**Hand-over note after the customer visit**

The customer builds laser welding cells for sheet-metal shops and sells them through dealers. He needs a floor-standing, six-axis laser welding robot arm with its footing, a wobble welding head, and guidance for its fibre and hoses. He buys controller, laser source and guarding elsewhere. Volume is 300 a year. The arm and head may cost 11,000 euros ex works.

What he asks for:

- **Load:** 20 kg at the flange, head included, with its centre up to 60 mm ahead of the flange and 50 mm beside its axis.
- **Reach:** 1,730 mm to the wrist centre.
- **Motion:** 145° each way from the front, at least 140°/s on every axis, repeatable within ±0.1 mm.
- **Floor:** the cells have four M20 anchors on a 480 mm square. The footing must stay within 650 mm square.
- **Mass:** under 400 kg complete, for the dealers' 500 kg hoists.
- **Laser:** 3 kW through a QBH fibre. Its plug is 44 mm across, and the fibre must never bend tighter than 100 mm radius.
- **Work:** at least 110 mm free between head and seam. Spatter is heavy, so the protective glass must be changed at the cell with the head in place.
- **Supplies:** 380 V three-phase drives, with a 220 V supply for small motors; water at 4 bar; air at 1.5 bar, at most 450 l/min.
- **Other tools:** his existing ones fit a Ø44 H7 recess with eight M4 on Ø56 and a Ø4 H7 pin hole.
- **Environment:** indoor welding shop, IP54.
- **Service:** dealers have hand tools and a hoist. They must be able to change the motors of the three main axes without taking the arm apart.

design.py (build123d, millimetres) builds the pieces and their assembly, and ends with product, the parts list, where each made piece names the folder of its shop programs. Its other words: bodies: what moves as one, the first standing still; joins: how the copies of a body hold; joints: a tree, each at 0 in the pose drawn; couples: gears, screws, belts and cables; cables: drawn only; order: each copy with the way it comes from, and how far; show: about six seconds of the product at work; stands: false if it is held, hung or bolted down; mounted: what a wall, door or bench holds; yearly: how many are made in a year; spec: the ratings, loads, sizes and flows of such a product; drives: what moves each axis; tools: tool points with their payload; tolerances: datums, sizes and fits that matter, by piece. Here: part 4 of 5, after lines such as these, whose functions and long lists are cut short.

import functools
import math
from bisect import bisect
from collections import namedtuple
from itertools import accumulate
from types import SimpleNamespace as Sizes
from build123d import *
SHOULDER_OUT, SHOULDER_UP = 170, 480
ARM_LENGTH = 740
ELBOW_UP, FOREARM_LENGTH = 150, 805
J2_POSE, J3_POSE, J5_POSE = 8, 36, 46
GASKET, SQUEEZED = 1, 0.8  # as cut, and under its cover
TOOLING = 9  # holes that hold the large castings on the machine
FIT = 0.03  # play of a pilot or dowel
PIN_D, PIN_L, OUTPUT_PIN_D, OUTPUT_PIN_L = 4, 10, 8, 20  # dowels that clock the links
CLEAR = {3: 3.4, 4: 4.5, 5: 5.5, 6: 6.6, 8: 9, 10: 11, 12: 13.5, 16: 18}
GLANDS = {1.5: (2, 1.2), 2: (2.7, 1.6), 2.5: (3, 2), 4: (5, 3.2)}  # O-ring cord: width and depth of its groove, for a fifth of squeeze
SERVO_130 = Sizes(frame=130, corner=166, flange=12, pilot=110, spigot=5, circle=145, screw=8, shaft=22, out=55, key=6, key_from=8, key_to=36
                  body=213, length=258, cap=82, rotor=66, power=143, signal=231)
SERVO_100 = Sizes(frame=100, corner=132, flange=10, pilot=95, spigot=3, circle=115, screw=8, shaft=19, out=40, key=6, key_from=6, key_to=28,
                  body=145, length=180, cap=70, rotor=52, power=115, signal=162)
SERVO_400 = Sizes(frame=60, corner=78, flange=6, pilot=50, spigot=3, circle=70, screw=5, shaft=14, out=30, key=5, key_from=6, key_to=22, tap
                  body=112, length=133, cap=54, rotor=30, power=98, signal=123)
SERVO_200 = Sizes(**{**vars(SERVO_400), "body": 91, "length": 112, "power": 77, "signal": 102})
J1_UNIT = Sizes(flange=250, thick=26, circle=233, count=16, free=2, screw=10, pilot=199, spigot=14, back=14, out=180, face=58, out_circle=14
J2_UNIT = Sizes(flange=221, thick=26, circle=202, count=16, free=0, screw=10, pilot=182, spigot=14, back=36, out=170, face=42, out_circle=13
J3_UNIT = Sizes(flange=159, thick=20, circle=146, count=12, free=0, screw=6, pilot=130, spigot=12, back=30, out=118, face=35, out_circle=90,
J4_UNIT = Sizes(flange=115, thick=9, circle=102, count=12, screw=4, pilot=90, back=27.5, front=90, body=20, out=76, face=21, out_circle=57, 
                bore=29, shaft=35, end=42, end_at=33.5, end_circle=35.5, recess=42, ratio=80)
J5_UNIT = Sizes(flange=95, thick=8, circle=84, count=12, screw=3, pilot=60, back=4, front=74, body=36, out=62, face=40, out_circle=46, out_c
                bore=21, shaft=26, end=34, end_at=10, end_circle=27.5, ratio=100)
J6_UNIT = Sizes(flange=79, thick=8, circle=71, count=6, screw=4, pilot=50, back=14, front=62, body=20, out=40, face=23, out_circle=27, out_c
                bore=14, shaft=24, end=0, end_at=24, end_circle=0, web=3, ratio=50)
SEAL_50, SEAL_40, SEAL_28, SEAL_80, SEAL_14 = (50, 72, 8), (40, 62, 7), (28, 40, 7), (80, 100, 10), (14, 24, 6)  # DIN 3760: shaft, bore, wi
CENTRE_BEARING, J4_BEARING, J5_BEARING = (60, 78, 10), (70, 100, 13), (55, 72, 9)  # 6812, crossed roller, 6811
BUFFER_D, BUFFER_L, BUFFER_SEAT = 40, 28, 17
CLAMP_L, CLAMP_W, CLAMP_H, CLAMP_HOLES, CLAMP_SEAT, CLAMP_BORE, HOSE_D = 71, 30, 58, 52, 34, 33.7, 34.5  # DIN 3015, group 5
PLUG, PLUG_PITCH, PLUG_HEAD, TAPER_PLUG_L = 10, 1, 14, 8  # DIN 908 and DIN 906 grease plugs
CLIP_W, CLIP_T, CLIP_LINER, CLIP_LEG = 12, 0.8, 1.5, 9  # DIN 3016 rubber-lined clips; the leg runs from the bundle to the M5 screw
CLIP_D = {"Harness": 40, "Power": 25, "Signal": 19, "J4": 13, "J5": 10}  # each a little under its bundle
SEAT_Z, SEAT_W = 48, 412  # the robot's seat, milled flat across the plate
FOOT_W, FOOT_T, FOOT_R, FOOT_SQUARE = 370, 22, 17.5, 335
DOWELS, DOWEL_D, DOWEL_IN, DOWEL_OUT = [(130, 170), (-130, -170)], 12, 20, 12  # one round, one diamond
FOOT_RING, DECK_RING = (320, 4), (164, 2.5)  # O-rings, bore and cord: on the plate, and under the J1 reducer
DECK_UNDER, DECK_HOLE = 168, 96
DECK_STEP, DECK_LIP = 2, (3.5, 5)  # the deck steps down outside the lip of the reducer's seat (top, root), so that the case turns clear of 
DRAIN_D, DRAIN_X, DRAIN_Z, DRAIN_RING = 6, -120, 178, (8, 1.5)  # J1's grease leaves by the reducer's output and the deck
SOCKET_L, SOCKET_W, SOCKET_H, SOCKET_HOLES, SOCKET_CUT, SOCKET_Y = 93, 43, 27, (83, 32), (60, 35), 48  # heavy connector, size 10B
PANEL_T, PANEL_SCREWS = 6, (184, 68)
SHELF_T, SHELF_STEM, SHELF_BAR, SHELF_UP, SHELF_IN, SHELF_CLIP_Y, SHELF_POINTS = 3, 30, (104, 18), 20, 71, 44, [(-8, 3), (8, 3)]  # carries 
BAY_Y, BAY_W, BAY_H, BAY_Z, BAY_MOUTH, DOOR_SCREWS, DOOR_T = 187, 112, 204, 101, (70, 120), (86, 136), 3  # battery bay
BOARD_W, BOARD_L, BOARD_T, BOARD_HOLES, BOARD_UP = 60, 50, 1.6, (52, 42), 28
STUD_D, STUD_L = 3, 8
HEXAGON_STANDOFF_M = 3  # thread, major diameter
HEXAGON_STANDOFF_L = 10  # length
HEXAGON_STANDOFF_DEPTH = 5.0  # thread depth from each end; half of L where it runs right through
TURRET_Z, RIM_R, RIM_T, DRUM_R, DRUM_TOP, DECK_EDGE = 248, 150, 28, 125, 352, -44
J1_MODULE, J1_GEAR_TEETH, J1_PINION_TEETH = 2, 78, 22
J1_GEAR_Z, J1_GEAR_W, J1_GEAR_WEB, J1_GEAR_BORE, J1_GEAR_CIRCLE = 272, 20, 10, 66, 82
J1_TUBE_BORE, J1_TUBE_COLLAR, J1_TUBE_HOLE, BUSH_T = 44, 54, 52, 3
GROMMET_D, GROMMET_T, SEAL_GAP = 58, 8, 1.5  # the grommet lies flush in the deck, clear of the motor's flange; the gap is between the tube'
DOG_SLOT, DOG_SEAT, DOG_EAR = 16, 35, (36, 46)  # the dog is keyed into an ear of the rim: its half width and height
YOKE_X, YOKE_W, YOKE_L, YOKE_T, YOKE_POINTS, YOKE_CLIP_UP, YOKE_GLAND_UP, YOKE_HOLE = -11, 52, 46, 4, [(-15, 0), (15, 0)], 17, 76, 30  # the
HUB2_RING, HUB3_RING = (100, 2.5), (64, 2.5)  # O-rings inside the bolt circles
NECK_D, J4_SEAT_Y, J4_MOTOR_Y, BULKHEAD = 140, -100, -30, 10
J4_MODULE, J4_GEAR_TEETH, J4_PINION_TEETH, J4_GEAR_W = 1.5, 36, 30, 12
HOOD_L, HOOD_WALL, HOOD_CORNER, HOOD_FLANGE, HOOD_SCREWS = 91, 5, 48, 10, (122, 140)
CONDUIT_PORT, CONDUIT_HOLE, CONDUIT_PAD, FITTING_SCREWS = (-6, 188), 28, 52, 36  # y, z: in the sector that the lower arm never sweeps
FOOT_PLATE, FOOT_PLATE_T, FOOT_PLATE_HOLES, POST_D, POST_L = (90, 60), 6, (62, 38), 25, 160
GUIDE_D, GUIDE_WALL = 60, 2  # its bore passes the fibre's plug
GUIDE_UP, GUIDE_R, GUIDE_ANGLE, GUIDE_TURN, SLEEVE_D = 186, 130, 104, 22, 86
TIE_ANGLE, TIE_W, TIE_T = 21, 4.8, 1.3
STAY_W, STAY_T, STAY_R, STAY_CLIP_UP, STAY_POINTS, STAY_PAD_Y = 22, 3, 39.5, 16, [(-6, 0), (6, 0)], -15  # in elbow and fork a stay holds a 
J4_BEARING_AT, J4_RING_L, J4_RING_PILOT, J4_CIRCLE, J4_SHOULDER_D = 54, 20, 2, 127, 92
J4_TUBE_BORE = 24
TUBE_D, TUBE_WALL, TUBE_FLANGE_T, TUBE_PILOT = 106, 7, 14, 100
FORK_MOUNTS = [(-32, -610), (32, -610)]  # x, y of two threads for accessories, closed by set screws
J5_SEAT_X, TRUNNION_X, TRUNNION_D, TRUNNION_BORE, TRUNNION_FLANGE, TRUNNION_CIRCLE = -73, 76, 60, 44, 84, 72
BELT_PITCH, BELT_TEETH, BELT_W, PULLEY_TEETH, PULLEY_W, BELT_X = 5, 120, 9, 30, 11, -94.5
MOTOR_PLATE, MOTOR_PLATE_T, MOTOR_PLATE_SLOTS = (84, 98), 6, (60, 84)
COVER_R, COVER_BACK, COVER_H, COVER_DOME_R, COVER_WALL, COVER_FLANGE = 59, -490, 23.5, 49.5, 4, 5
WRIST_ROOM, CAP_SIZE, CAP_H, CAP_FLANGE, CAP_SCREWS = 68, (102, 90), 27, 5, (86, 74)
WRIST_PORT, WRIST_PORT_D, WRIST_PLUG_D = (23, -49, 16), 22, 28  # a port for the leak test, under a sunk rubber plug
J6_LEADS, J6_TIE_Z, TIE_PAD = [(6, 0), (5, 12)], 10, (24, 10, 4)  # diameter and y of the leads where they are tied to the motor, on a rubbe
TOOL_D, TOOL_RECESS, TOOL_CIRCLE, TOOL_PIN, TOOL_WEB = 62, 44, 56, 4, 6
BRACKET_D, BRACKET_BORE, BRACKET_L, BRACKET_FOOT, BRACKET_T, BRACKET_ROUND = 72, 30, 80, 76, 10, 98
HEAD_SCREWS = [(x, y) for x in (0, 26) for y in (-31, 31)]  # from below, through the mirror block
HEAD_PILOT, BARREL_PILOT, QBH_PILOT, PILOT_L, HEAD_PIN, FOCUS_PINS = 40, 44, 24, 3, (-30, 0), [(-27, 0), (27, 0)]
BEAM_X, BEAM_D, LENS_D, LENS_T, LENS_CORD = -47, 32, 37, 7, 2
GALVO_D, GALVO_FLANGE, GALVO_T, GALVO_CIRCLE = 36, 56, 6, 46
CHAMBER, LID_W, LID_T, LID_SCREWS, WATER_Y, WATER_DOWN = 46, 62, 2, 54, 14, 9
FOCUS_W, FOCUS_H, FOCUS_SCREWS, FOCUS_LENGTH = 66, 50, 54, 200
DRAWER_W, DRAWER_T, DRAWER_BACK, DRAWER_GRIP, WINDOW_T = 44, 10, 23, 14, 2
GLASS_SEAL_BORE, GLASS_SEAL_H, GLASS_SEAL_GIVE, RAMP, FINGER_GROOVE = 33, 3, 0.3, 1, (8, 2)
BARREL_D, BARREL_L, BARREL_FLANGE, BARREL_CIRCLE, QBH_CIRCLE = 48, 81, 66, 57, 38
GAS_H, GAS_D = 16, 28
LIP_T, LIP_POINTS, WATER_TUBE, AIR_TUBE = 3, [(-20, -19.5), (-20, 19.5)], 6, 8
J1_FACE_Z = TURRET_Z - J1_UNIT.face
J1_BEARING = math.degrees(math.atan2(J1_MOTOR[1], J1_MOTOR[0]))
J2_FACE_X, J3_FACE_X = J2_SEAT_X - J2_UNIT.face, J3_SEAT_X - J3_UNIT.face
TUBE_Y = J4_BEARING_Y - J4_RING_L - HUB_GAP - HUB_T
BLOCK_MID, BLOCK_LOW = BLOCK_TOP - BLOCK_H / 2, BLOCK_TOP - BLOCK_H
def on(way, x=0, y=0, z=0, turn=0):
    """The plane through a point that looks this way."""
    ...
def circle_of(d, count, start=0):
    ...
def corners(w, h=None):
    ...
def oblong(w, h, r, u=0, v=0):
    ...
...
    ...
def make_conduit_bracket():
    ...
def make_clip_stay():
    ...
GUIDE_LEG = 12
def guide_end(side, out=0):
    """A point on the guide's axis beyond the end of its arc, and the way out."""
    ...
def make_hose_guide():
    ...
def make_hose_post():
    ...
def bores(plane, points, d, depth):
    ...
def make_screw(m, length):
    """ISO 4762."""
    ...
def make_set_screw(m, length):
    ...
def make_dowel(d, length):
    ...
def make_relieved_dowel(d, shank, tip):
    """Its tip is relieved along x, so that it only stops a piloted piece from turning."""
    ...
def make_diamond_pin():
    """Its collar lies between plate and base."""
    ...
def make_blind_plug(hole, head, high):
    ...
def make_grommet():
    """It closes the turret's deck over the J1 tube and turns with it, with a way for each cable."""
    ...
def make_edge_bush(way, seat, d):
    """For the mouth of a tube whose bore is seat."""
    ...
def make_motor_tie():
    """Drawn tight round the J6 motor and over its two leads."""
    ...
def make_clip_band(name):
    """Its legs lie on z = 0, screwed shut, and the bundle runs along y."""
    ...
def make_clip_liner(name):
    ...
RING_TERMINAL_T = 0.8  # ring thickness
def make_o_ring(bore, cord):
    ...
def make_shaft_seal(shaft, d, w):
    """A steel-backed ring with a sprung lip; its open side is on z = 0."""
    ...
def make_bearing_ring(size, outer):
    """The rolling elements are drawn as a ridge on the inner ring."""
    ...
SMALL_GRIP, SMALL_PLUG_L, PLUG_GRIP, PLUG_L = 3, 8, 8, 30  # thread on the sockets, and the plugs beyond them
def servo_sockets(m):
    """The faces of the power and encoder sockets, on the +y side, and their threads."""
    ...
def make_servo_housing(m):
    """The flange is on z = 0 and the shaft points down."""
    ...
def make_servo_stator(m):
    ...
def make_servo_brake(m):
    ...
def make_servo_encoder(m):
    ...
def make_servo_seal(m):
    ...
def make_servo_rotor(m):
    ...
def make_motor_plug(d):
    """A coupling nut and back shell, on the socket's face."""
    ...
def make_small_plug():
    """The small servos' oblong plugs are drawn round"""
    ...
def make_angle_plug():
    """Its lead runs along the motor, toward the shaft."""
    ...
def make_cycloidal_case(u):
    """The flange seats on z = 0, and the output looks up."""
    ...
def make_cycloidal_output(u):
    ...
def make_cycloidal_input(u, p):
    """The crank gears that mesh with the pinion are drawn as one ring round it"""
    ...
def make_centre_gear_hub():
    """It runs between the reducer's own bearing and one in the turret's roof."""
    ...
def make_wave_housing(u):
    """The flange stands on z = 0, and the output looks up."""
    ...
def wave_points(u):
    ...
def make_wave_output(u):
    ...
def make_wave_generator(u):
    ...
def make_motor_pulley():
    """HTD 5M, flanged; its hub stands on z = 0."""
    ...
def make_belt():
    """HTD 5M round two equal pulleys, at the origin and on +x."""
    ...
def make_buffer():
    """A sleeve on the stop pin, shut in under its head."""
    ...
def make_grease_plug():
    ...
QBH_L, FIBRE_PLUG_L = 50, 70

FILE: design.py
QBH_PORTS, QBH_JACKET = [(-16, 0), (16, 0)], (22, 42)  # its water ports, and the jacket that they stand in


def make_fibre_socket():
    """QBH, with its locking ring."""
    with BuildPart() as socket:
        add(turned(Plane.XY, [(8, -PILOT_L), ((QBH_PILOT - FIT) / 2, -PILOT_L), ((QBH_PILOT - FIT) / 2, 0), (BARREL_D / 2, 0), (BARREL_D / 2, 5), (14, 5), (14, 28), (16, 29), (16, QBH_L - 4), (12, QBH_L), (8, QBH_L)]))
        bores(Plane.XY.offset(5), QBH_POINTS, CLEAR[3], 5)
    return socket.part


def make_fibre_plug():
    """Two push-in ports take 6 mm water tubes. The water's way round the mode stripper is drawn as a straight passage"""
    start, end = QBH_JACKET
    with BuildPart() as plug:
        add(turned(Plane.XY, [(0, 10 - QBH_L), (5, 10 - QBH_L), (8, 20 - QBH_L), (8, 0), (12, 0), (12, end), (6, 56), (6, FIBRE_PLUG_L), (0, FIBRE_PLUG_L)]))
        add(prism(Plane.XY, stadium(math.dist(*QBH_PORTS), 12), start, end))
        bores(Plane.XY.offset(end), QBH_PORTS, 6.2, end - start - 2.5)
        cut_away(rod(on("+X", z=start + 5.5), 5, QBH_PORTS[0][0], QBH_PORTS[1][0]))
    return plug.part



BASE = Pos(0, 0, SEAT_Z)
ARM = BASE * Pos(0, -SHOULDER_OUT, SHOULDER_UP) * Rot(J2_POSE, 0, 0)
ELBOW = ARM * Pos(0, 0, ARM_LENGTH) * Rot(J3_POSE, 0, 0)
FORE = ELBOW * Pos(0, 0, ELBOW_UP)
WRIST = FORE * Pos(0, -FOREARM_LENGTH, 0) * Rot(J5_POSE - 90, 0, 0)
FLIP = Rot(180, 0, 0)


def at(frame, plane, up=0, turn=0):
    return frame * plane.location * Pos(0, 0, up) * Rot(0, 0, turn)


def each(place, points, up=0):
    return [place * Pos(u, v, up) for u, v in points]


J1_DRIVE, J2_DRIVE, J3_DRIVE = at(BASE, J1_SEAT, 0, J1_CASE_TURN), at(BASE, J2_SEAT), at(ELBOW, J3_SEAT)
J4_DRIVE, J5_DRIVE, J6_DRIVE = at(ELBOW, J4_SEAT), at(FORE, J5_SEAT, J5_UNIT.thick) * FLIP, at(WRIST, J6_SEAT)
J1_OUT, J2_OUT, J3_OUT, J5_OUT = at(BASE, J1_OUT_SEAT), at(ARM, J2_OUT_SEAT), at(ARM, J3_OUT_SEAT), at(WRIST, J5_OUT_SEAT)
MOTORS = {1: (SERVO_130, at(BASE, J1_MOTOR_SEAT, 0, -90), "turret"), 2: (SERVO_130, at(BASE, J2_MOTOR_SEAT, 0, 180), "turret"), 3: (SERVO_100, at(ELBOW, J3_MOTOR_SEAT, 0, -90), "elbow"),
          4: (SERVO_400, at(ELBOW, J4_MOTOR_SEAT, 0, 180), "elbow"), 5: (SERVO_400, at(FORE, J5_MOTOR_SEAT, 0, -90) * FLIP, "forearm"), 6: (SERVO_200, at(WRIST, J6_MOTOR_SEAT, 0, -90), "wrist")}
ROTORS = {k: place for k, (_, place, _) in MOTORS.items()}
ROTORS[1] = at(BASE, J1_MOTOR_SEAT, 0, J1_BEARING + 180 / J1_PINION_TEETH)  # teeth in mesh
ROTORS[4] = at(ELBOW, J4_MOTOR_SEAT, 0, 90 + 180 / J4_PINION_TEETH)
ROTORS[5] = at(FORE, J5_MOTOR_SEAT) * FLIP
PINIONS = {k: ROTORS[k] * FLIP * Pos(0, 0, p.start) for k, p in ((1, J1_PINION), (2, J2_PINION), (3, J3_PINION), (4, J4_PINION))}
J1_WHEEL = at(BASE, on("+Z", z=J1_GEAR_Z), 0, J1_BEARING)
J4_WHEEL = J4_DRIVE * FLIP * Pos(0, 0, J4_UNIT.end_at - 3)
J5_WHEEL = J5_DRIVE * FLIP * Pos(0, 0, J5_UNIT.end_at - 3)
MOTOR_WHEEL = ROTORS[5] * FLIP * Pos(0, 0, MOTOR_PLATE_T + 1)
HUB = at(FORE, on("-Y", 0, HUB_Y))
TUBE = at(FORE, on("-Y", 0, TUBE_Y))
PANEL_AT, DOOR_AT, HOOD, LID = at(BASE, BOX_FACE, SQUEEZED), at(BASE, BAY_FACE, SQUEEZED), at(ELBOW, HOOD_FACE, SQUEEZED), at(WRIST, BLOCK_FRONT, SQUEEZED)
DOOR_INSIDE = DOOR_AT * Rot(0, 180, 0)
CELLS, EARTH = DOOR_INSIDE * Pos(0, -BOARD_UP, HEXAGON_STANDOFF_L + 2), at(BASE, EARTH_SEAT)
COVERS, CAP = [at(FORE, side, SQUEEZED) for side in (FORK_LEFT, FORK_RIGHT)], at(WRIST, WRIST_FACE, SQUEEZED)
POST = at(HOOD, HOOD_TOP)
GUIDE = POST * Pos(0, 0, GUIDE_UP) * Rot(0, 0, GUIDE_TURN)
SHELF, YOKE, STAYS = PANEL_AT * Rot(0, 180, 0), at(BASE, YOKE_SEAT), [at(ELBOW, ELBOW_STAY_SEAT), at(FORE, FORK_STAY_SEAT)]
CLIPS = {  # bodies and places: a clip at each end of the lengths that J1 and J4 twist, and one before J5
    **{name: (["base"], [at(SHELF, plane)]) for name, plane in SHELF_CLIP_SEATS.items()}, "Harness": (["turret"], [at(YOKE, YOKE_CLIP_SEAT)]),
    "J4": (["elbow", "forearm"], [at(stay, STAY_CLIP_SEAT) for stay in STAYS]), "J5": (["forearm"], [at(FORE, J5_CLIP_SEAT)])}
CONDUIT_GLAND, TURRET_CLAMP_AT = at(YOKE, YOKE_GLAND_SEAT), at(BASE, TURRET_CLAMP_SEAT)
ARM_CLAMP_AT = [at(ARM, plane) for plane in ARM_CLAMP_SEATS]
BUFFERS = [at(BASE, J1_BUFFER), at(BASE, J2_BUFFER), at(ELBOW, J3_BUFFER)]
SPINDLE, TRUNNION_AT = J4_DRIVE * Pos(0, 0, J4_UNIT.face), at(FORE, TRUNNION_SEAT) * FLIP
TOOL = J6_DRIVE * Pos(0, 0, J6_UNIT.face)
MOUNT = TOOL * Pos(0, 0, TOOL_L)
FOCUS = WRIST * Pos(BEAM_X, 0, BLOCK_LOW)
GAS = FOCUS * Pos(0, 0, -FOCUS_H)
LIP = at(GAS, on("-Z", z=-GAS_H))
COLLIMATOR, SCANNER = at(WRIST, BLOCK_REAR), at(WRIST, BLOCK_SIDE, -GALVO_T)
SOCKET = COLLIMATOR * Pos(0, 0, BARREL_L)
FIBRE_PLUG = SOCKET * Pos(0, 0, QBH_L)
FITTINGS = [*each(at(WRIST, WATER_FACE), WATER_POINTS), at(GAS, GAS_PORT)]
PLUGS = {k: [at(place, plane) for plane, _ in servo_sockets(m)] for k, (m, place, _) in MOTORS.items()}
PLUGS[6][1] *= Rot(0, 0, 35)  # its lead passes beside the power plug

ORANGE, BLACK, WHITE, STEEL, SILVER = "#f27514 paint", "#17171c paint", "white paint", "blackened steel", "aluminium"
PIECES, COPIES = {}, {}


def piece(name, entry, body, places):
    """Enters a piece and its copies; body: one for all, or one for each."""
    places = places if isinstance(places, list) else [places]
    PIECES[name], COPIES[name] = entry, list(zip(places, [body] * len(places) if isinstance(body, str) else body))


def made(name, material, finish, body, places, cuts=()):
    threads = threads_of(cuts)
    piece(name, {"folder": name.lower().replace(" ", "_"), "material": material, "finish": finish, **({"threads": threads} if threads else {})}, body, places)


def bought(name, sold_as, body, places, material=None, finish=None, grams=None, **words):
    entry = {"bought": sold_as, "material": material, "finish": finish, "grams": grams, **words}
    piece(name, {k: v for k, v in entry.items() if v}, body, places)


# The foundry delivers iron stress relieved and A356 as T6; the programs leave that out
IRON, DUCTILE, A356, ALU, ALU_SHEET = "cast iron", "ductile iron", "aluminium A356", "aluminium 6061-T6", "aluminium 5052-H32"
S235, C45, GEAR_STEEL, STAINLESS, NBR = "mild steel S235", "steel C45", "case-hardening steel 16MnCr5", "stainless steel 304", "rubber NBR"

made("Base plate", S235, "#24559f paint", "base", Pos(), BASE_PLATE.cuts)
made("Base", IRON, BLACK, "base", BASE, BASE_JIG + BASE_CUTS)
made("Connector gasket", NBR, "black rubber", "base", at(BASE, BOX_FACE))

made("Connector plate", S235, BLACK, "base", PANEL_AT, CONNECTOR_PLATE.cuts)
made("Harness shelf", S235, "zinc steel", "base", SHELF, HARNESS_SHELF.cuts)
made("Door gasket", NBR, "black rubber", "base", at(BASE, BAY_FACE))
made("Battery door", S235, BLACK, "base", DOOR_AT, BATTERY_DOOR.cuts)
made("Battery board", "FR4", "green", "base", DOOR_INSIDE * Pos(0, BOARD_UP, HEXAGON_STANDOFF_L))
made("J1 cable tube", C45, STEEL, "base", BASE * Pos(0, 0, J1_FACE_Z))
made("Turret", DUCTILE, ORANGE, "turret", BASE, TURRET_JIG + TURRET_CUTS)
made("Conduit bracket", S235, BLACK, "turret", YOKE, CONDUIT_BRACKET.cuts)
made("Stop dog", C45, ORANGE, "turret", at(BASE, DOG_FLOOR))
made("Stop pin", C45, STEEL, ["base", "turret", "elbow"], BUFFERS)
made("J1 gear", GEAR_STEEL, "steel", "J1 gear", J1_WHEEL)
for k, place in PINIONS.items():
    made(f"J{k} pinion", GEAR_STEEL, "steel", f"J{k} rotor", place)
made("Lower arm", DUCTILE, ORANGE, "lower arm", ARM, ARM_EYE + ARM_CUTS)
made("Elbow housing", A356, ORANGE, "elbow", ELBOW, ELBOW_CUTS)
made("Hood gasket", NBR, "black rubber", "elbow", at(ELBOW, HOOD_FACE))
made("Elbow hood", A356, ORANGE, "elbow", HOOD, HOOD_CUTS)
made("Post foot", S235, WHITE, "elbow", POST)
made("Hose post", S235, WHITE, "elbow", POST * Rot(0, 0, GUIDE_TURN))
made("Hose guide", S235, WHITE, "elbow", GUIDE)
made("J4 gear", GEAR_STEEL, "steel", "J4 gear", J4_WHEEL)
made("J4 bearing housing", ALU, ORANGE, "elbow", J4_DRIVE, J4_HOUSING_HOLES)
made("J4 clamp ring", ALU, ORANGE, "elbow", J4_DRIVE * Pos(0, 0, J4_BEARING_AT))
made("J4 spindle", C45, STEEL, "forearm", SPINDLE)
made("J4 hub", C45, ORANGE, "forearm", HUB, J4_HUB_HOLES)
made("J4 cable tube", C45, STEEL, "forearm", HUB * Pos(0, 0, HUB_SEAT) * FLIP)
made("Clip stay", S235, "zinc steel", ["elbow", "forearm"], STAYS, CLIP_STAY.cuts)
made("Forearm tube", A356, ORANGE, "forearm", TUBE)
made("Wrist fork", A356, ORANGE, "forearm", FORE, FORK_JIG + FORK_CUTS)
made("Cover gasket", NBR, "black rubber", "forearm", [at(FORE, side) for side in (FORK_LEFT, FORK_RIGHT)])
made("Fork cover", A356, "#35353d paint", "forearm", COVERS)
made("J5 motor plate", S235, "zinc steel", "forearm", at(FORE, J5_MOTOR_SEAT), J5_MOTOR_PLATE.cuts)
made("J5 pulley", ALU, SILVER, "J5 pulley", J5_WHEEL)
made("Trunnion", C45, STEEL, "forearm", TRUNNION_AT)
made("Wrist body", A356, ORANGE, "wrist", WRIST, WRIST_JIG + WRIST_CUTS)
made("Cap gasket", NBR, "black rubber", "wrist", at(WRIST, WRIST_FACE))
made("Wrist cap", A356, ORANGE, "wrist", CAP)
made("Tool flange", C45, "nickel", "head", TOOL, TOOL_HOLES)
made("Head bracket", ALU, SILVER, "head", MOUNT, BRACKET_HOLES + BRACKET_CUTS)
made("Mirror block", ALU, SILVER, "head", WRIST, BLOCK_CUTS)
made("Lid gasket", NBR, "black rubber", "head", at(WRIST, BLOCK_FRONT))
made("Chamber lid", ALU_SHEET, SILVER, "head", LID)
made("Collimator barrel", ALU, SILVER, "head", COLLIMATOR, BARREL_HOLES)
made("Focus block", ALU, SILVER, "head", FOCUS, FOCUS_CUTS)
made("Glass drawer", ALU, SILVER, "head", GAS)
made("Gas plate", ALU, SILVER, "head", GAS, GAS_CUTS)
made("Jet lip", STAINLESS, "stainless steel", "head", LIP)

SERVOS = {"3 kW": ((1, 2), "130 frame, 3 kW, 9.6 N m, 3000 rpm (4500 max), 380 V, with 16 N m 24 V brake", (3600, 4900, 2900, 1400, 200)),
          "1.5 kW": ((3,), "100 frame, 1.5 kW, 4.8 N m, 3000 rpm (4500 max), 380 V, with 8 N m 24 V brake", (1700, 2200, 1200, 750, 150)),
          "400 W": ((4, 5), "60 frame, 400 W, 1.27 N m, 3000 rpm (6000 max), 220 V, with oil seal, 1.5 N m 24 V brake", (480, 560, 350, 240, 70, 3)),
          "200 W": ((6,), "60 frame, 200 W, 0.64 N m, 3000 rpm (6000 max), 220 V, with oil seal, 1.5 N m 24 V brake", (480, 360, 260, 110, 70, 3))}
SERVO_PARTS = {"housing": ("aluminium", BLACK), "stator": ("electrical steel", "copper"), "rotor": ("steel", "steel"), "brake": ("steel", "grey steel"), "encoder": ("plastic", "green plastic"), "seal": ("rubber FKM", "black rubber")}
MOTOR_COPIES = {}
for size, (axes, rating, masses) in SERVOS.items():
    m = MOTORS[axes[0]][0]
    threads = {"housing": [thread(plane, (0, 0), d, PLUG_GRIP + 2 if m.frame >= 100 else SMALL_GRIP, 1, True) for plane, d in servo_sockets(m)], "rotor": [thread(on("-Z", z=-m.out), (0, 0), m.tap, 20)]}
    for (part, (material, finish)), grams in zip(SERVO_PARTS.items(), masses):
        turns = part == "rotor"
        bought(f"Servo {size} {part}", f"AC servo motor, {rating} and 17-bit multi-turn absolute encoder", [f"J{k} rotor" if turns else MOTORS[k][2] for k in axes],
               [ROTORS[k] if turns else MOTORS[k][1] for k in axes], material, finish, grams, threads=threads.get(part))
    MOTOR_COPIES |= {k: {part: f"Servo {size} {part}-{i}" for part, _ in zip(SERVO_PARTS, masses)} for i, k in enumerate(axes, 1)}
for name, d, which in (("Power plug", 26, 0), ("Encoder plug", 20, 1)):
    bought(name, f"keyed circular servo plug M{d}", ["turret", "turret", "elbow"], [PLUGS[k][which] for k in (1, 2, 3)], "zinc", BLACK, 3 * d, threads=[thread(Plane.XY, (0, 0), d, PLUG_GRIP, 1)])
for name, kind, axes in (("Small plug", "straight", (4, 5)), ("Angle plug", "angled", (6,))):
    bought(name, f"keyed miniature servo plug, {kind}", [MOTORS[k][2] for k in axes for _ in PLUGS[k]], [p for k in axes for p in PLUGS[k]], "zinc", BLACK, 4, threads=[thread(Plane.XY, (0, 0), 10, SMALL_GRIP, 1)])


def reducer(k, sold_as, u, bodies, places, masses, case_finish, input_threads=None):
    depth = 2 * u.out_screw if k < 4 else 8
    output_threads = [thread(Plane.XY.offset(u.face), p, u.out_screw, depth) for p in circle_of(u.out_circle, u.out_count)]
    for part, body, place, grams, finish, threads in zip(("case", "output", "input"), bodies, places, masses, (case_finish, "steel", "steel"), (None, output_threads, input_threads)):
        bought(f"J{k} reducer {part}", sold_as, body, place, "alloy steel", finish, grams, threads=threads)


def wave_threads(u):
    return [thread(on("-Z", z=-u.end_at), p, 3, 5.5) for p in circle_of(u.end_circle, 6)]


def input_place(drive, k):
    """On the reducer's seat."""
    return ROTORS[k] * FLIP * Pos(0, 0, (drive.position - ROTORS[k].position).length)


reducer(1, "hollow cycloidal reducer 120C with centre gear, 36.75 to 1, 1176 N m, angular contact main bearings 3920 N m", J1_UNIT, ("turret", "base", "J1 gear"),
        (J1_DRIVE, J1_OUT, at(BASE, J1_SEAT, 0, -J1_BEARING)), (7600, 10900, 1000), BLACK, [thread(on("-Z", z=TURRET_Z - J1_GEAR_Z), p, 6, 9.5) for p in J1_GEAR_POINTS])
reducer(2, "cycloidal reducer 125N, 161 to 1, 1225 N m, angular contact main bearings 3430 N m", J2_UNIT, ("turret", "lower arm", "J2 rotor"), (J2_DRIVE, J2_OUT, input_place(J2_DRIVE, 2)), (5700, 7950, 250), ORANGE)
reducer(3, "cycloidal reducer 42N, 126 to 1, 412 N m, angular contact main bearings 1660 N m", J3_UNIT, ("elbow", "lower arm", "J3 rotor"), (J3_DRIVE, J3_OUT, input_place(J3_DRIVE, 3)), (2650, 3500, 150), ORANGE)
reducer(4, "strain wave reducer, hollow shaft 29, size 25, 80 to 1, 63 N m, cup type without an output bearing", J4_UNIT, ("elbow", "forearm", "J4 gear"), (J4_DRIVE,) * 3, (1568, 280, 200), "grey steel", wave_threads(J4_UNIT))
reducer(5, "strain wave reducer, hollow shaft 21, size 20, 100 to 1, 40 N m, crossed roller output bearing, flange at the input end", J5_UNIT, ("forearm", "wrist", "J5 pulley"), (J5_DRIVE, J5_OUT, J5_DRIVE), (900, 360, 120), "grey steel", wave_threads(J5_UNIT))
reducer(6, "strain wave reducer, size 17, 50 to 1, 16 N m, crossed roller output bearing", J6_UNIT, ("wrist", "head", "J6 rotor"), (J6_DRIVE, J6_DRIVE, input_place(J6_DRIVE, 6)), (480, 140, 60), ORANGE)

for side, body in (("outer", "elbow"), ("inner", "forearm")):
    bought(f"J4 bearing {side} ring", "crossed roller bearing 70 x 100 x 13, split outer ring, 27.7 kN", body, J4_DRIVE * Pos(0, 0, BEARING_FROM), "bearing steel", "steel", 175)
for side, body in (("outer", "turret"), ("inner", "J1 gear")):
    bought(f"J1 gear bearing {side} ring", "ball bearing 6812, 60 x 78 x 10, 11.5 kN", body, at(BASE, CENTRE_BEARING_SEAT, -CENTRE_BEARING[2]), "bearing steel", "steel", 52)
for side, body in (("outer", "wrist"), ("inner", "forearm")):
    bought(f"J5 bearing {side} ring", "sealed ball bearing 6811, 55 x 72 x 9, 8.8 kN", body, at(WRIST, WRIST_RIGHT, -J5_BEARING[2]), "bearing steel", "steel", 42)
SEALS = {"Turret seal": (SEAL_50, "turret", [BASE * Pos(0, 0, J1_SEAL_Z), at(BASE, J1_MOTOR_SEAT, -14), at(BASE, J2_MOTOR_SEAT, -14)]), "J3 seal": (SEAL_40, "elbow", at(ELBOW, J3_MOTOR_SEAT, -11)),
         "J4 tube seal": (SEAL_28, "elbow", at(ELBOW, on("+Y", 0, J4_MOTOR_Y, ELBOW_UP), -SEAL_28[2])), "J4 hub seal": (SEAL_80, "elbow", J4_DRIVE * Pos(0, 0, J4_BEARING_AT + J4_RING_L - SEAL_80[2]))}
for name, (size, body, places) in SEALS.items():
    rubber = "NBR" if name.startswith("J4") else "FKM"  # the pinions' sleeves run at up to 11 m/s
    bought(name, "rotary shaft seal {} x {} x {}, type A, {}".format(*size, rubber.lower()), body, places, f"rubber {rubber}", "black rubber", size[1] // 2)
LENSES = [COLLIMATOR * Pos(0, 0, LENS_SEAT - PILOT_ROOM) * FLIP, FOCUS * Pos(0, 0, -LENS_SEAT)]
GLASS = GAS * Pos(0, 0, GLASS_Z)


def pilot_ring(pilot):
    return pilot, pilot_cord(pilot)


O_RINGS = {  # bore and cord, body, and the faces that they seal
    "Foot O-ring": (FOOT_RING, "base", [BASE * FLIP]),
    "Deck O-ring": (DECK_RING, "base", [BASE * Pos(0, 0, J1_FACE_Z)]),
    "Drain O-ring": (DRAIN_RING, "base", [at(BASE, DRAIN_MOUTH)]),
    "J1 case O-ring": (pilot_ring(J1_UNIT.pilot), "turret", [J1_DRIVE]),
    "Case O-ring": (pilot_ring(J2_UNIT.pilot), "turret", [J2_DRIVE]),
    "Motor O-ring": (pilot_ring(SERVO_130.pilot), "turret", [MOTORS[1][1], MOTORS[2][1]]),
    "J2 output O-ring": (HUB2_RING, "lower arm", [at(ARM, on("+X", J2_FACE_X))]),
    "J3 output O-ring": (HUB3_RING, "lower arm", [at(ARM, on("+X", J3_FACE_X, 0, ARM_LENGTH))]),
    "J3 case O-ring": (pilot_ring(J3_UNIT.pilot), "elbow", [J3_DRIVE]),
    "J3 motor O-ring": (pilot_ring(SERVO_100.pilot), "elbow", [MOTORS[3][1]]),
    "Small motor O-ring": (pilot_ring(SERVO_400.pilot), ["elbow", "wrist"], [MOTORS[4][1], MOTORS[6][1]]),
    "Flange O-ring": (TOOL_RING, "head", [TOOL * FLIP]),
    "Lens O-ring": ((LENS_D - 2 * LENS_CORD, LENS_CORD), "head", [place * Pos(0, 0, LENS_SEAT) for place in LENSES])}
for name, ((bore, cord), body, faces) in O_RINGS.items():
    bought(name, f"ORING {bore}x{cord}", body, [face * Pos(0, 0, cord / 2 - GLANDS[cord][1]) for face in faces], NBR)
bought("Motor pulley", "timing pulley HTD 5M, 30 teeth, 9 mm belt, bore 14, keyway", "J5 rotor", MOTOR_WHEEL, "aluminium", SILVER, 55, threads=[thread(on("+X", 14, 0, 4), (0, 0), 4, 5)])
bought("Pulley set screw", "ISO4026 M4x5", "J5 rotor", at(MOTOR_WHEEL, on("+X", 14, 0, 4)))
bought("Timing belt", "timing belt round-tooth 5 mm, 9 wide, endless, 600 long, 120 teeth", "forearm", at(FORE, on("-X", BELT_X, -FOREARM_LENGTH, 0, 180)), "rubber", "black rubber", 19, flexible=True)
bought("Stop buffer", "polyurethane tube spring 40 x 28 x 26, 90 Shore A", ["base", "turret", "elbow"], BUFFERS, "polyurethane", "black rubber", 21)
GREASE = [*(at(BASE, plane) for plane in (*J1_PLUG_SEATS, J2_PLUG_SEAT)), at(ARM, HUB2_FLOOR), at(ARM, HUB3_FLOOR), at(ELBOW, J3_PLUG_SEAT), at(ELBOW, J4_PLUG_SEAT), at(WRIST, J6_PLUG_SEAT)]
bought("Grease plug", "screw plug DIN 908 M10x1 with sealing ring", ["turret"] * 3 + ["lower arm"] * 2 + ["elbow"] * 2 + ["wrist"], GREASE, "steel", STEEL, 7, threads=[thread(Plane.XY, (0, 0), PLUG, 7, PLUG_PITCH, True)])
bought("Taper plug", "taper screw plug DIN 906 M10x1", ["base", "elbow", "wrist"], [at(BASE, DRAIN_SEAT), at(J4_DRIVE, J4_FILL_SEAT), at(WRIST, J6_VENT_SEAT)], "steel", STEEL, 4,
       threads=[thread(Plane.XY, (0, 0), PLUG, TAPER_PLUG_L, PLUG_PITCH, True)])
bought("Accessory plug", "ISO4026 M6x6", "forearm", each(at(FORE, FORK_JIG[0].plane), FORK_MOUNTS))
PINNED = {  # diameter, length; and the link's frame, the hole, the piece that it is pressed into and its body
    "Output dowel": (OUTPUT_PIN_D, OUTPUT_PIN_L, [(BASE, J1_DOWEL, "Base", "base"), *((ARM, hole, "Lower arm", "lower arm") for hole in ARM_DOWELS)]),
    "Clocking dowel": (PIN_D, PIN_L, [*((SPINDLE, hole, "J4 spindle", "forearm") for hole in SPINDLE_DOWELS), (HUB, HUB_DOWEL, "J4 hub", "forearm"), (FORE, FORK_DOWEL, "Wrist fork", "forearm"),
                                      (WRIST, J5_DOWEL, "Wrist body", "wrist"), (TOOL, J6_DOWEL, "Tool flange", "head")]),
    "Head dowel": (PIN_D, PIN_L, [(WRIST, hole, "Mirror block", "head") for hole in HEAD_DOWELS])}
for name, (d, length, holes) in PINNED.items():
    sold_as, *words = (f"diamond locating pin {d} x {length}, hardened", "steel", "steel", 6) if d == OUTPUT_PIN_D else (f"ISO2338 {d}x{length}",)
    bought(name, sold_as, [body for *_, body in holes], [at(frame, hole.plane, -length / 2) for frame, hole, *_ in holes], *words)
bought("Foot dowel", f"ISO2338 {DOWEL_D}x{DOWEL_IN + DOWEL_OUT}", "base", BASE * Pos(*DOWELS[0], -DOWEL_IN))
bought("Diamond pin", "diamond locating pin 12 x 32 with collar, hardened", "base", BASE * Pos(*DOWELS[1], -DOWEL_IN) * Rot(0, 0, math.degrees(math.atan2(*DOWELS[0][::-1]))), "steel", "steel", 27)
bought("Blind plug", "push-in rubber blind plug 9 mm", "base", each(at(BASE, BASE_DECK), BASE_TOOLING, -DECK_STEP), NBR, "black rubber", 0.9)
bought("Port plug", f"push-in rubber blind plug {CONDUIT_HOLE} mm", "elbow", at(ELBOW, SPARE_PORT), NBR, "black rubber", 11)
bought("Wrist plug", f"push-in rubber blind plug {WRIST_PORT_D} mm", "wrist", at(WRIST, WRIST_PLUG_SEAT), NBR, "black rubber", 6)
bought("Cable grommet", f"split multi-hole cable grommet {GROMMET_D} mm", "turret", at(BASE, J1_TOP), NBR, "black rubber", 22)
bought("Tube bush", "soft edge protection bush for a bore of 44", ["base", "forearm"], [BASE * Pos(0, 0, J1_FACE_Z + J1_TUBE.outside[0][1]) * FLIP, at(FORE, TRUNNION_SEAT, TRUNNION_T)], NBR, "black rubber", 4)
bought("J4 tube bush", f"soft edge protection bush for a bore of {J4_TUBE_BORE}", "forearm", [HUB * Pos(0, 0, HUB_SEAT - J4_TUBE.outside[0][1]), HUB * Pos(0, 0, HUB_SEAT - J4_TUBE_L) * FLIP], NBR, "black rubber", 2)
for name, (bodies, places) in CLIPS.items():
    for part, material, finish, grams in (("band", "steel", "zinc steel", 3 + CLIP_D[name] / 4), ("liner", "rubber EPDM", "black rubber", CLIP_D[name] / 10)):
        bought(f"{name} clip {part}", f"rubber-lined cable clamp DIN 3016-1, {CLIP_D[name]} x {CLIP_W}, for M5", bodies, places, material, finish, grams)
bought("Tie pad", "self-adhesive rubber pad {} x {} x {}".format(*TIE_PAD), "wrist", at(WRIST, on("+X", SERVO_200.frame / 2, J6_LEADS[1][1] / 2, J6_TIE_Z)), NBR, "black rubber", 1)
bought("Motor tie", "cable tie 4.8 x 300, heat stabilised", "wrist", WRIST * Pos(0, 0, J6_TIE_Z), "PA6", "black plastic", 2, flexible=True)

bought("Tool dowel", f"ISO2338 {TOOL_PIN}x10", "head", each(MOUNT, TOOL_PIN_AT, -6))
for name, side, insert in (("Power connector", -1, "three modules and earth, 400 V: two of 3 x 40 A + 4 x 10 A, one of 8 x 16 A"), ("Signal connector", 1, "42 poles and earth, 10 A 250 V")):
    bought(name, f"heavy duty connector 10B, keyed bulkhead housing with its gasket, insert of {insert}", "base", PANEL_AT * Pos(side * SOCKET_Y, 0, PANEL_T), "aluminium", "dark grey paint", 190)
for name, material, finish, grams in (("Earth terminal", "copper, tinned", "tin", 0.76), ("Terminal sleeve", "pvc", "blue plastic", 0.09)):
    bought(name, "crimp ring terminal M5, blue, 1.5-2.5 mm2", "base", EARTH, material, finish, grams)
bought("Cell clip", "clip for a pack of two AA cells", "base", CELLS * Pos(0, 0, -2), "PP", "black plastic", 10)
bought("Cell pack", "primary cell pack 2 x ER14505, 3.6 V 4.8 Ah, fused and sleeved, with lead and plug", "base", CELLS, "lithium cell", "blue plastic", 40)
bought("Clinch stud", f"STUD M{STUD_D}x{STUD_L}", "base", each(DOOR_INSIDE, BOARD_POINTS + CELLS_POINTS, -DOOR_T))
bought("Standoff", "hexagon standoff M3 x 10, female-female, 5.5 across flats, brass", "base", each(DOOR_INSIDE, BOARD_POINTS + CELLS_POINTS), "brass", "brass", 1.76,
       threads=[thread(end, (0, 0), HEXAGON_STANDOFF_M, HEXAGON_STANDOFF_DEPTH) for end in (on("-Z"), on("+Z", z=HEXAGON_STANDOFF_L))])
bought("Hose clamp", f"pipe clamp DIN 3015 group 5, {CLAMP_BORE} mm, polypropylene", ["turret"] + ["lower arm"] * 3, [TURRET_CLAMP_AT, *ARM_CLAMP_AT], "PP", "black plastic", 50)
bought("Conduit gland", "flanged conduit fitting, size 29, polyamide, with a slit two-hole cable seal, IP65", "turret", CONDUIT_GLAND, "PA6", "black plastic", 36)
bought("Conduit fitting", "flanged conduit fitting, size 29, polyamide", "elbow", at(ELBOW, CONDUIT_SEAT), "PA6", "black plastic", 30)
bought("Cable gland", "split flanged cable entry for a 38 mm hole, two-hole insert, IP54", "elbow", at(HOOD, HOOD_BACK), "PA6", "black plastic", 30)
bought("Guide bush", f"slit rubber grommet for a bore of {GUIDE_D - 2 * GUIDE_WALL}, which grips conduit of size 29", "elbow", [GUIDE * Plane(spot, (0, 1, 0), out).location for spot, out in (guide_end(side, GUIDE_LEG) for side in (-1, 1))], "TPE", "white plastic", 20)
bought("Cable tie", "cable tie 4.8 x 300", "elbow", [GUIDE * Pos(0, 0, -GUIDE_R) * Rot(0, side * TIE_ANGLE, 0) * on("+X", z=GUIDE_R).location for side in (-1, 1)], "PA6", "grey plastic", 2, flexible=True)
bought("Foam shell", f"foam half shell for a pipe bend {GUIDE_D} x {(SLEEVE_D - GUIDE_D) // 2}, self-adhesive", "elbow", [GUIDE, GUIDE * Rot(0, 0, 180)], "foam", "white foam", 16)
bought("Collimating lens", "fused silica lens 37 x 7, f 100, coated for 1070 nm", "head", LENSES[0], "glass", "clear", 17)
bought("Focusing lens", f"fused silica lens 37 x 7, f {FOCUS_LENGTH}, coated for 1070 nm", "head", LENSES[1], "glass", "clear", 17)
bought("Cover glass", "fused silica protective window 37 x 2", "head", GLASS, "glass", "clear", 5)
bought("Glass seal", f"spring-loaded PTFE face seal {LENS_D} x {GLASS_SEAL_BORE} x {GLASS_SEAL_H}, for a protective window", "head", GLASS * Pos(0, 0, WINDOW_T), "PTFE", "white plastic", 1, flexible=True)
bought("Wobble scanner", "galvanometer scanner with mirror, driver and position sensor, 15 V 2 A", "head", SCANNER, "aluminium", SILVER, 260)
for name, place, grams in (("Fibre socket", SOCKET, 160), ("Fibre plug", FIBRE_PLUG, 180)):
    bought(name, "QBH fibre coupling, bayonet with locking ring, 3 kW, water cooled", "head", place, "stainless steel", "stainless steel", grams)
for name, tube, places, grams in (("Push-in elbow", WATER_TUBE, FITTINGS[:2], 14), ("Air elbow", AIR_TUBE, FITTINGS[2], 18)):
    bought(name, f"push-in elbow M10x1, {tube} mm tube", "head", places, "brass", "nickel", grams, threads=[thread(Plane.XY, (0, 0), PLUG, 6, PLUG_PITCH, True)])
bought("Water plug", "ISO4026 M6x6", "head", at(WRIST, WATER_CROSS), "stainless steel")  # A2, set in thread sealant


def motor_screws(*axes):
    return [place for k in axes for place in each(MOTORS[k][1], circle_of(MOTORS[k][0].circle, 4, 45), MOTORS[k][0].flange)]


def case_screws(drive, u):
    return each(drive, case_points(u), u.thick)


def output_screws(plane, u):
    return each(at(ARM, plane), circle_of(u.out_circle, u.out_count))


# All screws are class 12.9 and go in with medium thread lock, which also seals the threads that open into a gear room, the hood or the base.
# The forearm's flanges, the J4 housing and ring, and the J4 and J6 units are bedded in flange sealant, which isn't drawn
SCREWS = {  # thread, length, body, places
    "Foot screw": (16, 45, "base", each(at(BASE, FOOT_SEAT), corners(FOOT_SQUARE))),
    "J1 output screw": (12, 40, "base", each(at(BASE, on("-Z", z=DECK_UNDER)), J1_OUT_POINTS)),
    "J1 case screw": (10, 45, "turret", case_screws(J1_DRIVE, J1_UNIT)),
    "J1 gear screw": (6, 18, "J1 gear", each(J1_WHEEL, J1_GEAR_POINTS, J1_GEAR_WEB)),
    "Panel screw": (5, 16, "base", each(PANEL_AT, PANEL_POINTS, PANEL_T)),
    "Connector screw": (4, 8, "base", each(PANEL_AT, SOCKET_POINTS, PANEL_T + 4)),
    "Shelf screw": (4, 8, "base", each(SHELF, SHELF_POINTS, SHELF_T)),
    "Clip screw": (5, 8, [body for bodies, _ in CLIPS.values() for body in bodies], [place * Pos(*clip_point(name), 2 * CLIP_T) for name, (_, places) in CLIPS.items() for place in places]),
    "Earth screw": (5, 10, "base", [EARTH * Pos(0, 0, RING_TERMINAL_T)]),
    "Door screw": (5, 12, "base", each(DOOR_AT, DOOR_POINTS, DOOR_T)),
    "Board screw": (3, 5, "base", each(DOOR_INSIDE, BOARD_POINTS, HEXAGON_STANDOFF_L + BOARD_T)),
    "Cell clip screw": (3, 6, "base", each(DOOR_INSIDE, CELLS_POINTS, HEXAGON_STANDOFF_L + 3)),
    "Dog screw": (12, 55, "turret", [at(BASE, DOG_FLOOR) * Pos(0, DOG_Y, DOG_SEAT)]),
    "Buffer screw": (10, 55, ["base", "turret", "elbow"], [place * Pos(0, 0, BUFFER_SEAT) for place in BUFFERS]),
    "Main motor screw": (8, 25, ["turret"] * 8 + ["elbow"] * 4, motor_screws(1, 2, 3)),
    "Pinion screw": (6, 30, "J1 rotor", [PINIONS[1] * Pos(0, 0, J1_PINION.seat)]),
    "J2 pinion screw": (6, 90, "J2 rotor", [PINIONS[2] * Pos(0, 0, J2_PINION.seat)]),
    "J3 pinion screw": (6, 55, "J3 rotor", [PINIONS[3] * Pos(0, 0, J3_PINION.seat)]),
    "J2 case screw": (10, 45, "turret", case_screws(J2_DRIVE, J2_UNIT)),
    "J2 output screw": (12, 45, "lower arm", output_screws(HUB2_FLOOR, J2_UNIT)),
    "J3 case screw": (6, 35, "elbow", case_screws(J3_DRIVE, J3_UNIT)),
    "J3 output screw": (10, 35, "lower arm", output_screws(HUB3_FLOOR, J3_UNIT)),
    "Clamp screw": (6, 45, ["turret"] * 2 + ["lower arm"] * 6, [p for place in (TURRET_CLAMP_AT, *ARM_CLAMP_AT) for p in each(place, CLAMP_POINTS, CLAMP_SEAT)]),
    "Deck screw": (6, 16, "turret", each(YOKE, YOKE_POINTS, YOKE_T)),
    "Gland screw": (4, 10, "turret", each(CONDUIT_GLAND, corners(FITTING_SCREWS), 5)),
    "Stay screw": (4, 10, ["elbow"] * 2 + ["forearm"] * 2, [p for stay in STAYS for p in each(stay, STAY_POINTS, STAY_T)]),
    "J4 case screw": (4, 20, "elbow", each(J4_DRIVE, wave_points(J4_UNIT), J4_UNIT.thick)),
    "J4 gear screw": (3, 14, "J4 gear", each(J4_WHEEL, J4_GEAR_POINTS, J4_GEAR_W)),
    "J4 pinion screw": (5, 16, "J4 rotor", [PINIONS[4] * Pos(0, 0, J4_PINION.seat)]),
    "Small motor screw": (5, 16, ["elbow"] * 4 + ["wrist"] * 4, motor_screws(4, 6)),
    "J4 ring screw": (6, 90, "elbow", each(J4_DRIVE, J4_POINTS, J4_BEARING_AT + J4_RING_L)),
    "J4 output screw": (4, 60, "forearm", each(HUB, J4_OUT_POINTS, HUB_SEAT)),
    "Hood screw": (5, 20, "elbow", each(HOOD, corners(*HOOD_SCREWS), HOOD_FLANGE)),
    "Fitting screw": (4, 12, "elbow", [p for place in (at(ELBOW, CONDUIT_SEAT), at(HOOD, HOOD_BACK)) for p in each(place, corners(FITTING_SCREWS), 5)]),
    "Post screw": (6, 18, "elbow", each(POST, corners(*FOOT_PLATE_HOLES), FOOT_PLATE_T)),
    "Tube screw": (6, 25, "forearm", each(TUBE, TUBE_BACK_POINTS, TUBE_FLANGE_T)),
    "Fork screw": (8, 30, "forearm", each(at(FORE, FORK_BACK), TUBE_FRONT_POINTS, TUBE_FLANGE_T)),
    "J5 case screw": (3, 16, "forearm", each(at(FORE, J5_SEAT), wave_points(J5_UNIT), J5_UNIT.thick)),
    "J5 output screw": (4, 12, "wrist", each(at(WRIST, J5_SCREW_SEAT), J5_OUT_POINTS)),
    "J5 pulley screw": (3, 10, "J5 pulley", each(J5_WHEEL, PULLEY_POINTS, PULLEY_SEAT)),
    "J5 motor screw": (5, 12, "forearm", motor_screws(5)),
    "Motor plate screw": (5, 16, "forearm", each(at(FORE, J5_MOTOR_SEAT), corners(*MOTOR_PLATE_SLOTS), MOTOR_PLATE_T)),
    "Trunnion screw": (5, 16, "forearm", each(at(FORE, TRUNNION_SEAT), circle_of(TRUNNION_CIRCLE, 4, 45), TRUNNION_T)),
    "Cover screw": (4, 12, "forearm", [p for place in COVERS for p in each(place, COVER_POINTS, COVER_FLANGE)]),
    "Cap screw": (4, 12, "wrist", each(CAP, corners(*CAP_SCREWS), CAP_FLANGE)),
    "J6 case screw": (4, 16, "wrist", each(J6_DRIVE, wave_points(J6_UNIT), J6_UNIT.thick)),
    "J6 input screw": (5, 16, "J6 rotor", [J6_DRIVE * Pos(0, 0, J6_UNIT.web)]),
    "Flange screw": (5, 12, "head", each(TOOL, J6_OUT_POINTS, TOOL_WEB)),
    "Bracket screw": (4, 16, "head", each(MOUNT, TOOL_POINTS, BRACKET_T)),
    "Head screw": (5, 90, "head", each(at(WRIST, HEAD_SCREW_SEAT), HEAD_SCREWS)),
    "Lid screw": (3, 8, "head", each(LID, corners(LID_SCREWS), LID_T)),
    "Scanner screw": (3, 10, "head", each(SCANNER, GALVO_POINTS, GALVO_T - 3)),
    "Barrel screw": (4, 16, "head", each(COLLIMATOR, BARREL_POINTS, BARREL_T)),
    "Socket screw": (3, 12, "head", each(SOCKET, QBH_POINTS, 5)),
    "Focus screw": (5, 70, "head", each(at(GAS, on("-Z", z=GAS_SEAT - GAS_H)), corners(FOCUS_SCREWS))),
    "Lip screw": (3, 10, "head", each(LIP, LIP_POINTS, LIP_T)),
    "Drawer screw": (4, 12, "head", each(at(FOCUS, FOCUS_CUTS[-1].plane), FOCUS_CUTS[-1].points, 12 - (FOCUS_W - DRAWER_W) / 2 - DRAWER_PLAY))}
for name, (m, length, body, places) in SCREWS.items():
    bought(name, f"ISO4762 M{m}x{length}", body, places)


def copies(name, shape):
    return [place * shape for place, _ in COPIES[name]]


def screws(name):
    return copies(name, make_screw(*SCREWS[name][:2]))


if __name__ == "__main__":
    assembly = Compound(children=[
        *copies("Base plate", make_base_plate()),  # Base plate
        *copies("Base", make_base()),  # Base
        *copies("Connector gasket", make_connector_gasket()),  # Connector gasket
        *copies("Connector plate", make_connector_plate()),  # Connector plate
        *copies("Harness shelf", make_harness_shelf()),  # Harness shelf
        *copies("Door gasket", make_door_gasket()),  # Door gasket
        *copies("Battery door", make_battery_door()),  # Battery door
        *copies("Battery board", make_battery_board()),  # Battery board
        *copies("J1 cable tube", make_j1_cable_tube()),  # J1 cable tube
        *copies("Turret", make_turret()),  # Turret
        *copies("Conduit bracket", make_conduit_bracket()),  # Conduit bracket
        *copies("Stop dog", make_stop_dog()),  # Stop dog
        *copies("Stop pin", make_stop_pin()),  # Stop pin
        *copies("J1 gear", make_j1_gear()),  # J1 gear
        *copies("J1 pinion", make_j1_pinion()),  # J1 pinion
        *copies("J2 pinion", make_j2_pinion()),  # J2 pinion
        *copies("J3 pinion", make_j3_pinion()),  # J3 pinion
        *copies("J4 pinion", make_j4_pinion()),  # J4 pinion

        *copies("Lower arm", make_lower_arm()),  # Lower arm
        *copies("Elbow housing", make_elbow_housing()),  # Elbow housing
        *copies("Hood gasket", make_hood_gasket()),  # Hood gasket
        *copies("Elbow hood", make_elbow_hood()),  # Elbow hood
        *copies("Post foot", make_post_foot()),  # Post foot
        *copies("Hose post", make_hose_post()),  # Hose post
        *copies("Hose guide", make_hose_guide()),  # Hose guide
        *copies("J4 gear", make_j4_gear()),  # J4 gear
        *copies("J4 bearing housing", make_j4_bearing_housing()),  # J4 bearing housing
        *copies("J4 clamp ring", make_j4_clamp_ring()),  # J4 clamp ring
        *copies("J4 spindle", make_j4_spindle()),  # J4 spindle
        *copies("J4 hub", make_j4_hub()),  # J4 hub
        *copies("J4 cable tube", make_j4_cable_tube()),  # J4 cable tube
        *copies("Clip stay", make_clip_stay()),  # Clip stay
        *copies("Forearm tube", make_forearm_tube()),  # Forearm tube
        *copies("Wrist fork", make_wrist_fork()),  # Wrist fork
        *copies("Cover gasket", make_cover_gasket()),  # Cover gasket
        *copies("Fork cover", make_fork_cover()),  # Fork cover
        *copies("J5 motor plate", make_j5_motor_plate()),  # J5 motor plate
        *copies("J5 pulley", make_j5_pulley()),  # J5 pulley
        *copies("Trunnion", make_trunnion()),  # Trunnion
        *copies("Wrist body", make_wrist_body()),  # Wrist body
        *copies("Cap gasket", make_cap_gasket()),  # Cap gasket
        *copies("Wrist cap", make_wrist_cap()),  # Wrist cap
        *copies("Tool flange", make_tool_flange()),  # Tool flange
        *copies("Head bracket", make_head_bracket()),  # Head bracket
        *copies("Mirror block", make_mirror_block()),  # Mirror block
        *copies("Lid gasket", make_lid_gasket()),  # Lid gasket
        *copies("Chamber lid", make_chamber_lid()),  # Chamber lid
        *copies("Collimator barrel", make_collimator_barrel()),  # Collimator barrel
        *copies("Focus block", make_focus_block()),  # Focus block
        *copies("Glass drawer", make_glass_drawer()),  # Glass drawer
        *copies("Gas plate", make_gas_plate()),  # Gas plate
        *copies("Jet lip", make_jet_lip()),  # Jet lip
        *copies("Servo 3 kW housing", make_servo_housing(SERVO_130)),  # Servo 3 kW housing
        *copies("Servo 3 kW stator", make_servo_stator(SERVO_130)),  # Servo 3 kW stator
        *copies("Servo 3 kW rotor", make_servo_rotor(SERVO_130)),  # Servo 3 kW rotor
        *copies("Servo 3 kW brake", make_servo_brake(SERVO_130)),  # Servo 3 kW brake
        *copies("Servo 3 kW encoder", make_servo_encoder(SERVO_130)),  # Servo 3 kW encoder
        *copies("Servo 1.5 kW housing", make_servo_housing(SERVO_100)),  # Servo 1.5 kW housing
        *copies("Servo 1.5 kW stator", make_servo_stator(SERVO_100)),  # Servo 1.5 kW stator
        *copies("Servo 1.5 kW rotor", make_servo_rotor(SERVO_100)),  # Servo 1.5 kW rotor
        *copies("Servo 1.5 kW brake", make_servo_brake(SERVO_100)),  # Servo 1.5 kW brake
        *copies("Servo 1.5 kW encoder", make_servo_encoder(SERVO_100)),  # Servo 1.5 kW encoder
        *copies("Servo 400 W housing", make_servo_housing(SERVO_400)),  # Servo 400 W housing
        *copies("Servo 400 W stator", make_servo_stator(SERVO_400)),  # Servo 400 W stator
        *copies("Servo 400 W rotor", make_servo_rotor(SERVO_400)),  # Servo 400 W rotor
        *copies("Servo 400 W brake", make_servo_brake(SERVO_400)),  # Servo 400 W brake
        *copies("Servo 400 W encoder", make_servo_encoder(SERVO_400)),  # Servo 400 W encoder
        *copies("Servo 400 W seal", make_servo_seal(SERVO_400)),  # Servo 400 W seal
        *copies("Servo 200 W housing", make_servo_housing(SERVO_200)),  # Servo 200 W housing
        *copies("Servo 200 W stator", make_servo_stator(SERVO_200)),  # Servo 200 W stator
        *copies("Servo 200 W rotor", make_servo_rotor(SERVO_200)),  # Servo 200 W rotor
        *copies("Servo 200 W brake", make_servo_brake(SERVO_200)),  # Servo 200 W brake
        *copies("Servo 200 W encoder", make_servo_encoder(SERVO_200)),  # Servo 200 W encoder
        *copies("Servo 200 W seal", make_servo_seal(SERVO_200)),  # Servo 200 W seal
        *copies("Power plug", make_motor_plug(26)),  # Power plug
        *copies("Encoder plug", make_motor_plug(20)),  # Encoder plug
        *copies("Small plug", make_small_plug()),  # Small plug
        *copies("Angle plug", make_angle_plug()),  # Angle plug
        *copies("J1 reducer case", make_cycloidal_case(J1_UNIT)),  # J1 reducer case
        *copies("J1 reducer output", make_cycloidal_output(J1_UNIT)),  # J1 reducer output
        *copies("J1 reducer input", make_centre_gear_hub()),  # J1 reducer input
        *copies("J2 reducer case", make_cycloidal_case(J2_UNIT)),  # J2 reducer case
        *copies("J2 reducer output", make_cycloidal_output(J2_UNIT)),  # J2 reducer output
        *copies("J2 reducer input", make_cycloidal_input(J2_UNIT, J2_PINION)),  # J2 reducer input
        *copies("J3 reducer case", make_cycloidal_case(J3_UNIT)),  # J3 reducer case
        *copies("J3 reducer output", make_cycloidal_output(J3_UNIT)),  # J3 reducer output
        *copies("J3 reducer input", make_cycloidal_input(J3_UNIT, J3_PINION)),  # J3 reducer input
        *copies("J4 reducer case", make_wave_housing(J4_UNIT)),  # J4 reducer case
        *copies("J4 reducer output", make_wave_output(J4_UNIT)),  # J4 reducer output
        *copies("J4 reducer input", make_wave_generator(J4_UNIT)),  # J4 reducer input
        *copies("J5 reducer case", make_wave_housing(J5_UNIT)),  # J5 reducer case
        *copies("J5 reducer output", make_wave_output(J5_UNIT)),  # J5 reducer output
        *copies("J5 reducer input", make_wave_generator(J5_UNIT)),  # J5 reducer input
        *copies("J6 reducer case", make_wave_housing(J6_UNIT)),  # J6 reducer case
        *copies("J6 reducer output", make_wave_output(J6_UNIT)),  # J6 reducer output
        *copies("J6 reducer input", make_wave_generator(J6_UNIT)),  # J6 reducer input
        *copies("J4 bearing outer ring", make_bearing_ring(J4_BEARING, True)),  # J4 bearing outer ring
        *copies("J4 bearing inner ring", make_bearing_ring(J4_BEARING, False)),  # J4 bearing inner ring
        *copies("J1 gear bearing outer ring", make_bearing_ring(CENTRE_BEARING, True)),  # J1 gear bearing outer ring
        *copies("J1 gear bearing inner ring", make_bearing_ring(CENTRE_BEARING, False)),  # J1 gear bearing inner ring
        *copies("J5 bearing outer ring", make_bearing_ring(J5_BEARING, True)),  # J5 bearing outer ring
        *copies("J5 bearing inner ring", make_bearing_ring(J5_BEARING, False)),  # J5 bearing inner ring
        *copies("Turret seal", make_shaft_seal(*SEAL_50)),  # Turret seal
        *copies("J3 seal", make_shaft_seal(*SEAL_40)),  # J3 seal
        *copies("J4 tube seal", make_shaft_seal(*SEAL_28)),  # J4 tube seal
        *copies("J4 hub seal", make_shaft_seal(*SEAL_80)),  # J4 hub seal
        *copies("Foot O-ring", make_o_ring(*O_RINGS["Foot O-ring"][0])),  # Foot O-ring
        *copies("Deck O-ring", make_o_ring(*O_RINGS["Deck O-ring"][0])),  # Deck O-ring
        *copies("Drain O-ring", make_o_ring(*O_RINGS["Drain O-ring"][0])),  # Drain O-ring
        *copies("J1 case O-ring", make_o_ring(*O_RINGS["J1 case O-ring"][0])),  # J1 case O-ring
        *copies("Case O-ring", make_o_ring(*O_RINGS["Case O-ring"][0])),  # Case O-ring
        *copies("Motor O-ring", make_o_ring(*O_RINGS["Motor O-ring"][0])),  # Motor O-ring
        *copies("J2 output O-ring", make_o_ring(*O_RINGS["J2 output O-ring"][0])),  # J2 output O-ring
        *copies("J3 output O-ring", make_o_ring(*O_RINGS["J3 output O-ring"][0])),  # J3 output O-ring
        *copies("J3 case O-ring", make_o_ring(*O_RINGS["J3 case O-ring"][0])),  # J3 case O-ring
        *copies("J3 motor O-ring", make_o_ring(*O_RINGS["J3 motor O-ring"][0])),  # J3 motor O-ring
        *copies("Small motor O-ring", make_o_ring(*O_RINGS["Small motor O-ring"][0])),  # Small motor O-ring
        *copies("Flange O-ring", make_o_ring(*O_RINGS["Flange O-ring"][0])),  # Flange O-ring
        *copies("Lens O-ring", make_o_ring(*O_RINGS["Lens O-ring"][0])),  # Lens O-ring
        *copies("Motor pulley", make_motor_pulley()),  # Motor pulley
        *copies("Pulley set screw", make_set_screw(4, 5)),  # Pulley set screw
        *copies("Timing belt", make_belt()),  # Timing belt
        *copies("Stop buffer", make_buffer()),  # Stop buffer
        *copies("Grease plug", make_grease_plug()),  # Grease plug
        *copies("Taper plug", make_set_screw(PLUG, TAPER_PLUG_L)),  # Taper plug
        *copies("Accessory plug", make_set_screw(6, 6)),  # Accessory plug
        *copies("Output dowel", make_relieved_dowel(OUTPUT_PIN_D, OUTPUT_PIN_L / 2, OUTPUT_PIN_L / 2)),  # Output dowel
        *copies("Clocking dowel", make_dowel(PIN_D, PIN_L)),  # Clocking dowel
        *copies("Head dowel", make_dowel(PIN_D, PIN_L)),  # Head dowel
        *copies("Foot dowel", make_dowel(DOWEL_D, DOWEL_IN + DOWEL_OUT)),  # Foot dowel
        *copies("Diamond pin", make_diamond_pin()),  # Diamond pin
        *copies("Blind plug", make_blind_plug(TOOLING, 14, 1.5)),  # Blind plug
        *copies("Port plug", make_blind_plug(CONDUIT_HOLE, 33, 7)),  # Port plug
        *copies("Wrist plug", make_blind_plug(WRIST_PORT_D, WRIST_PLUG_D, 3)),  # Wrist plug
        *copies("Cable grommet", make_grommet()),  # Cable grommet
        *copies("Tube bush", make_edge_bush(J1_TUBE_BORE - 3, J1_TUBE_BORE, J1_TUBE_COLLAR - 2)),  # Tube bush
        *copies("J4 tube bush", make_edge_bush(J4_TUBE_BORE - 3, J4_TUBE_BORE, SEAL_28[0])),  # J4 tube bush
        *copies("Power clip band", make_clip_band("Power")),  # Power clip band
        *copies("Power clip liner", make_clip_liner("Power")),  # Power clip liner
        *copies("Signal clip band", make_clip_band("Signal")),  # Signal clip band
        *copies("Signal clip liner", make_clip_liner("Signal")),  # Signal clip liner
        *copies("Harness clip band", make_clip_band("Harness")),  # Harness clip band
        *copies("Harness clip liner", make_clip_liner("Harness")),  # Harness clip liner
        *copies("J4 clip band", make_clip_band("J4")),  # J4 clip band
        *copies("J4 clip liner", make_clip_liner("J4")),  # J4 clip liner
        *copies("J5 clip band", make_clip_band("J5")),  # J5 clip band
        *copies("J5 clip liner", make_clip_liner("J5")),  # J5 clip liner
        *copies("Tie pad", plate_of(oblong(*TIE_PAD[:2], 1), TIE_PAD[2])),  # Tie pad
        *copies("Motor tie", make_motor_tie()),  # Motor tie
        *copies("Tool dowel", make_dowel(TOOL_PIN, 10)),  # Tool dowel
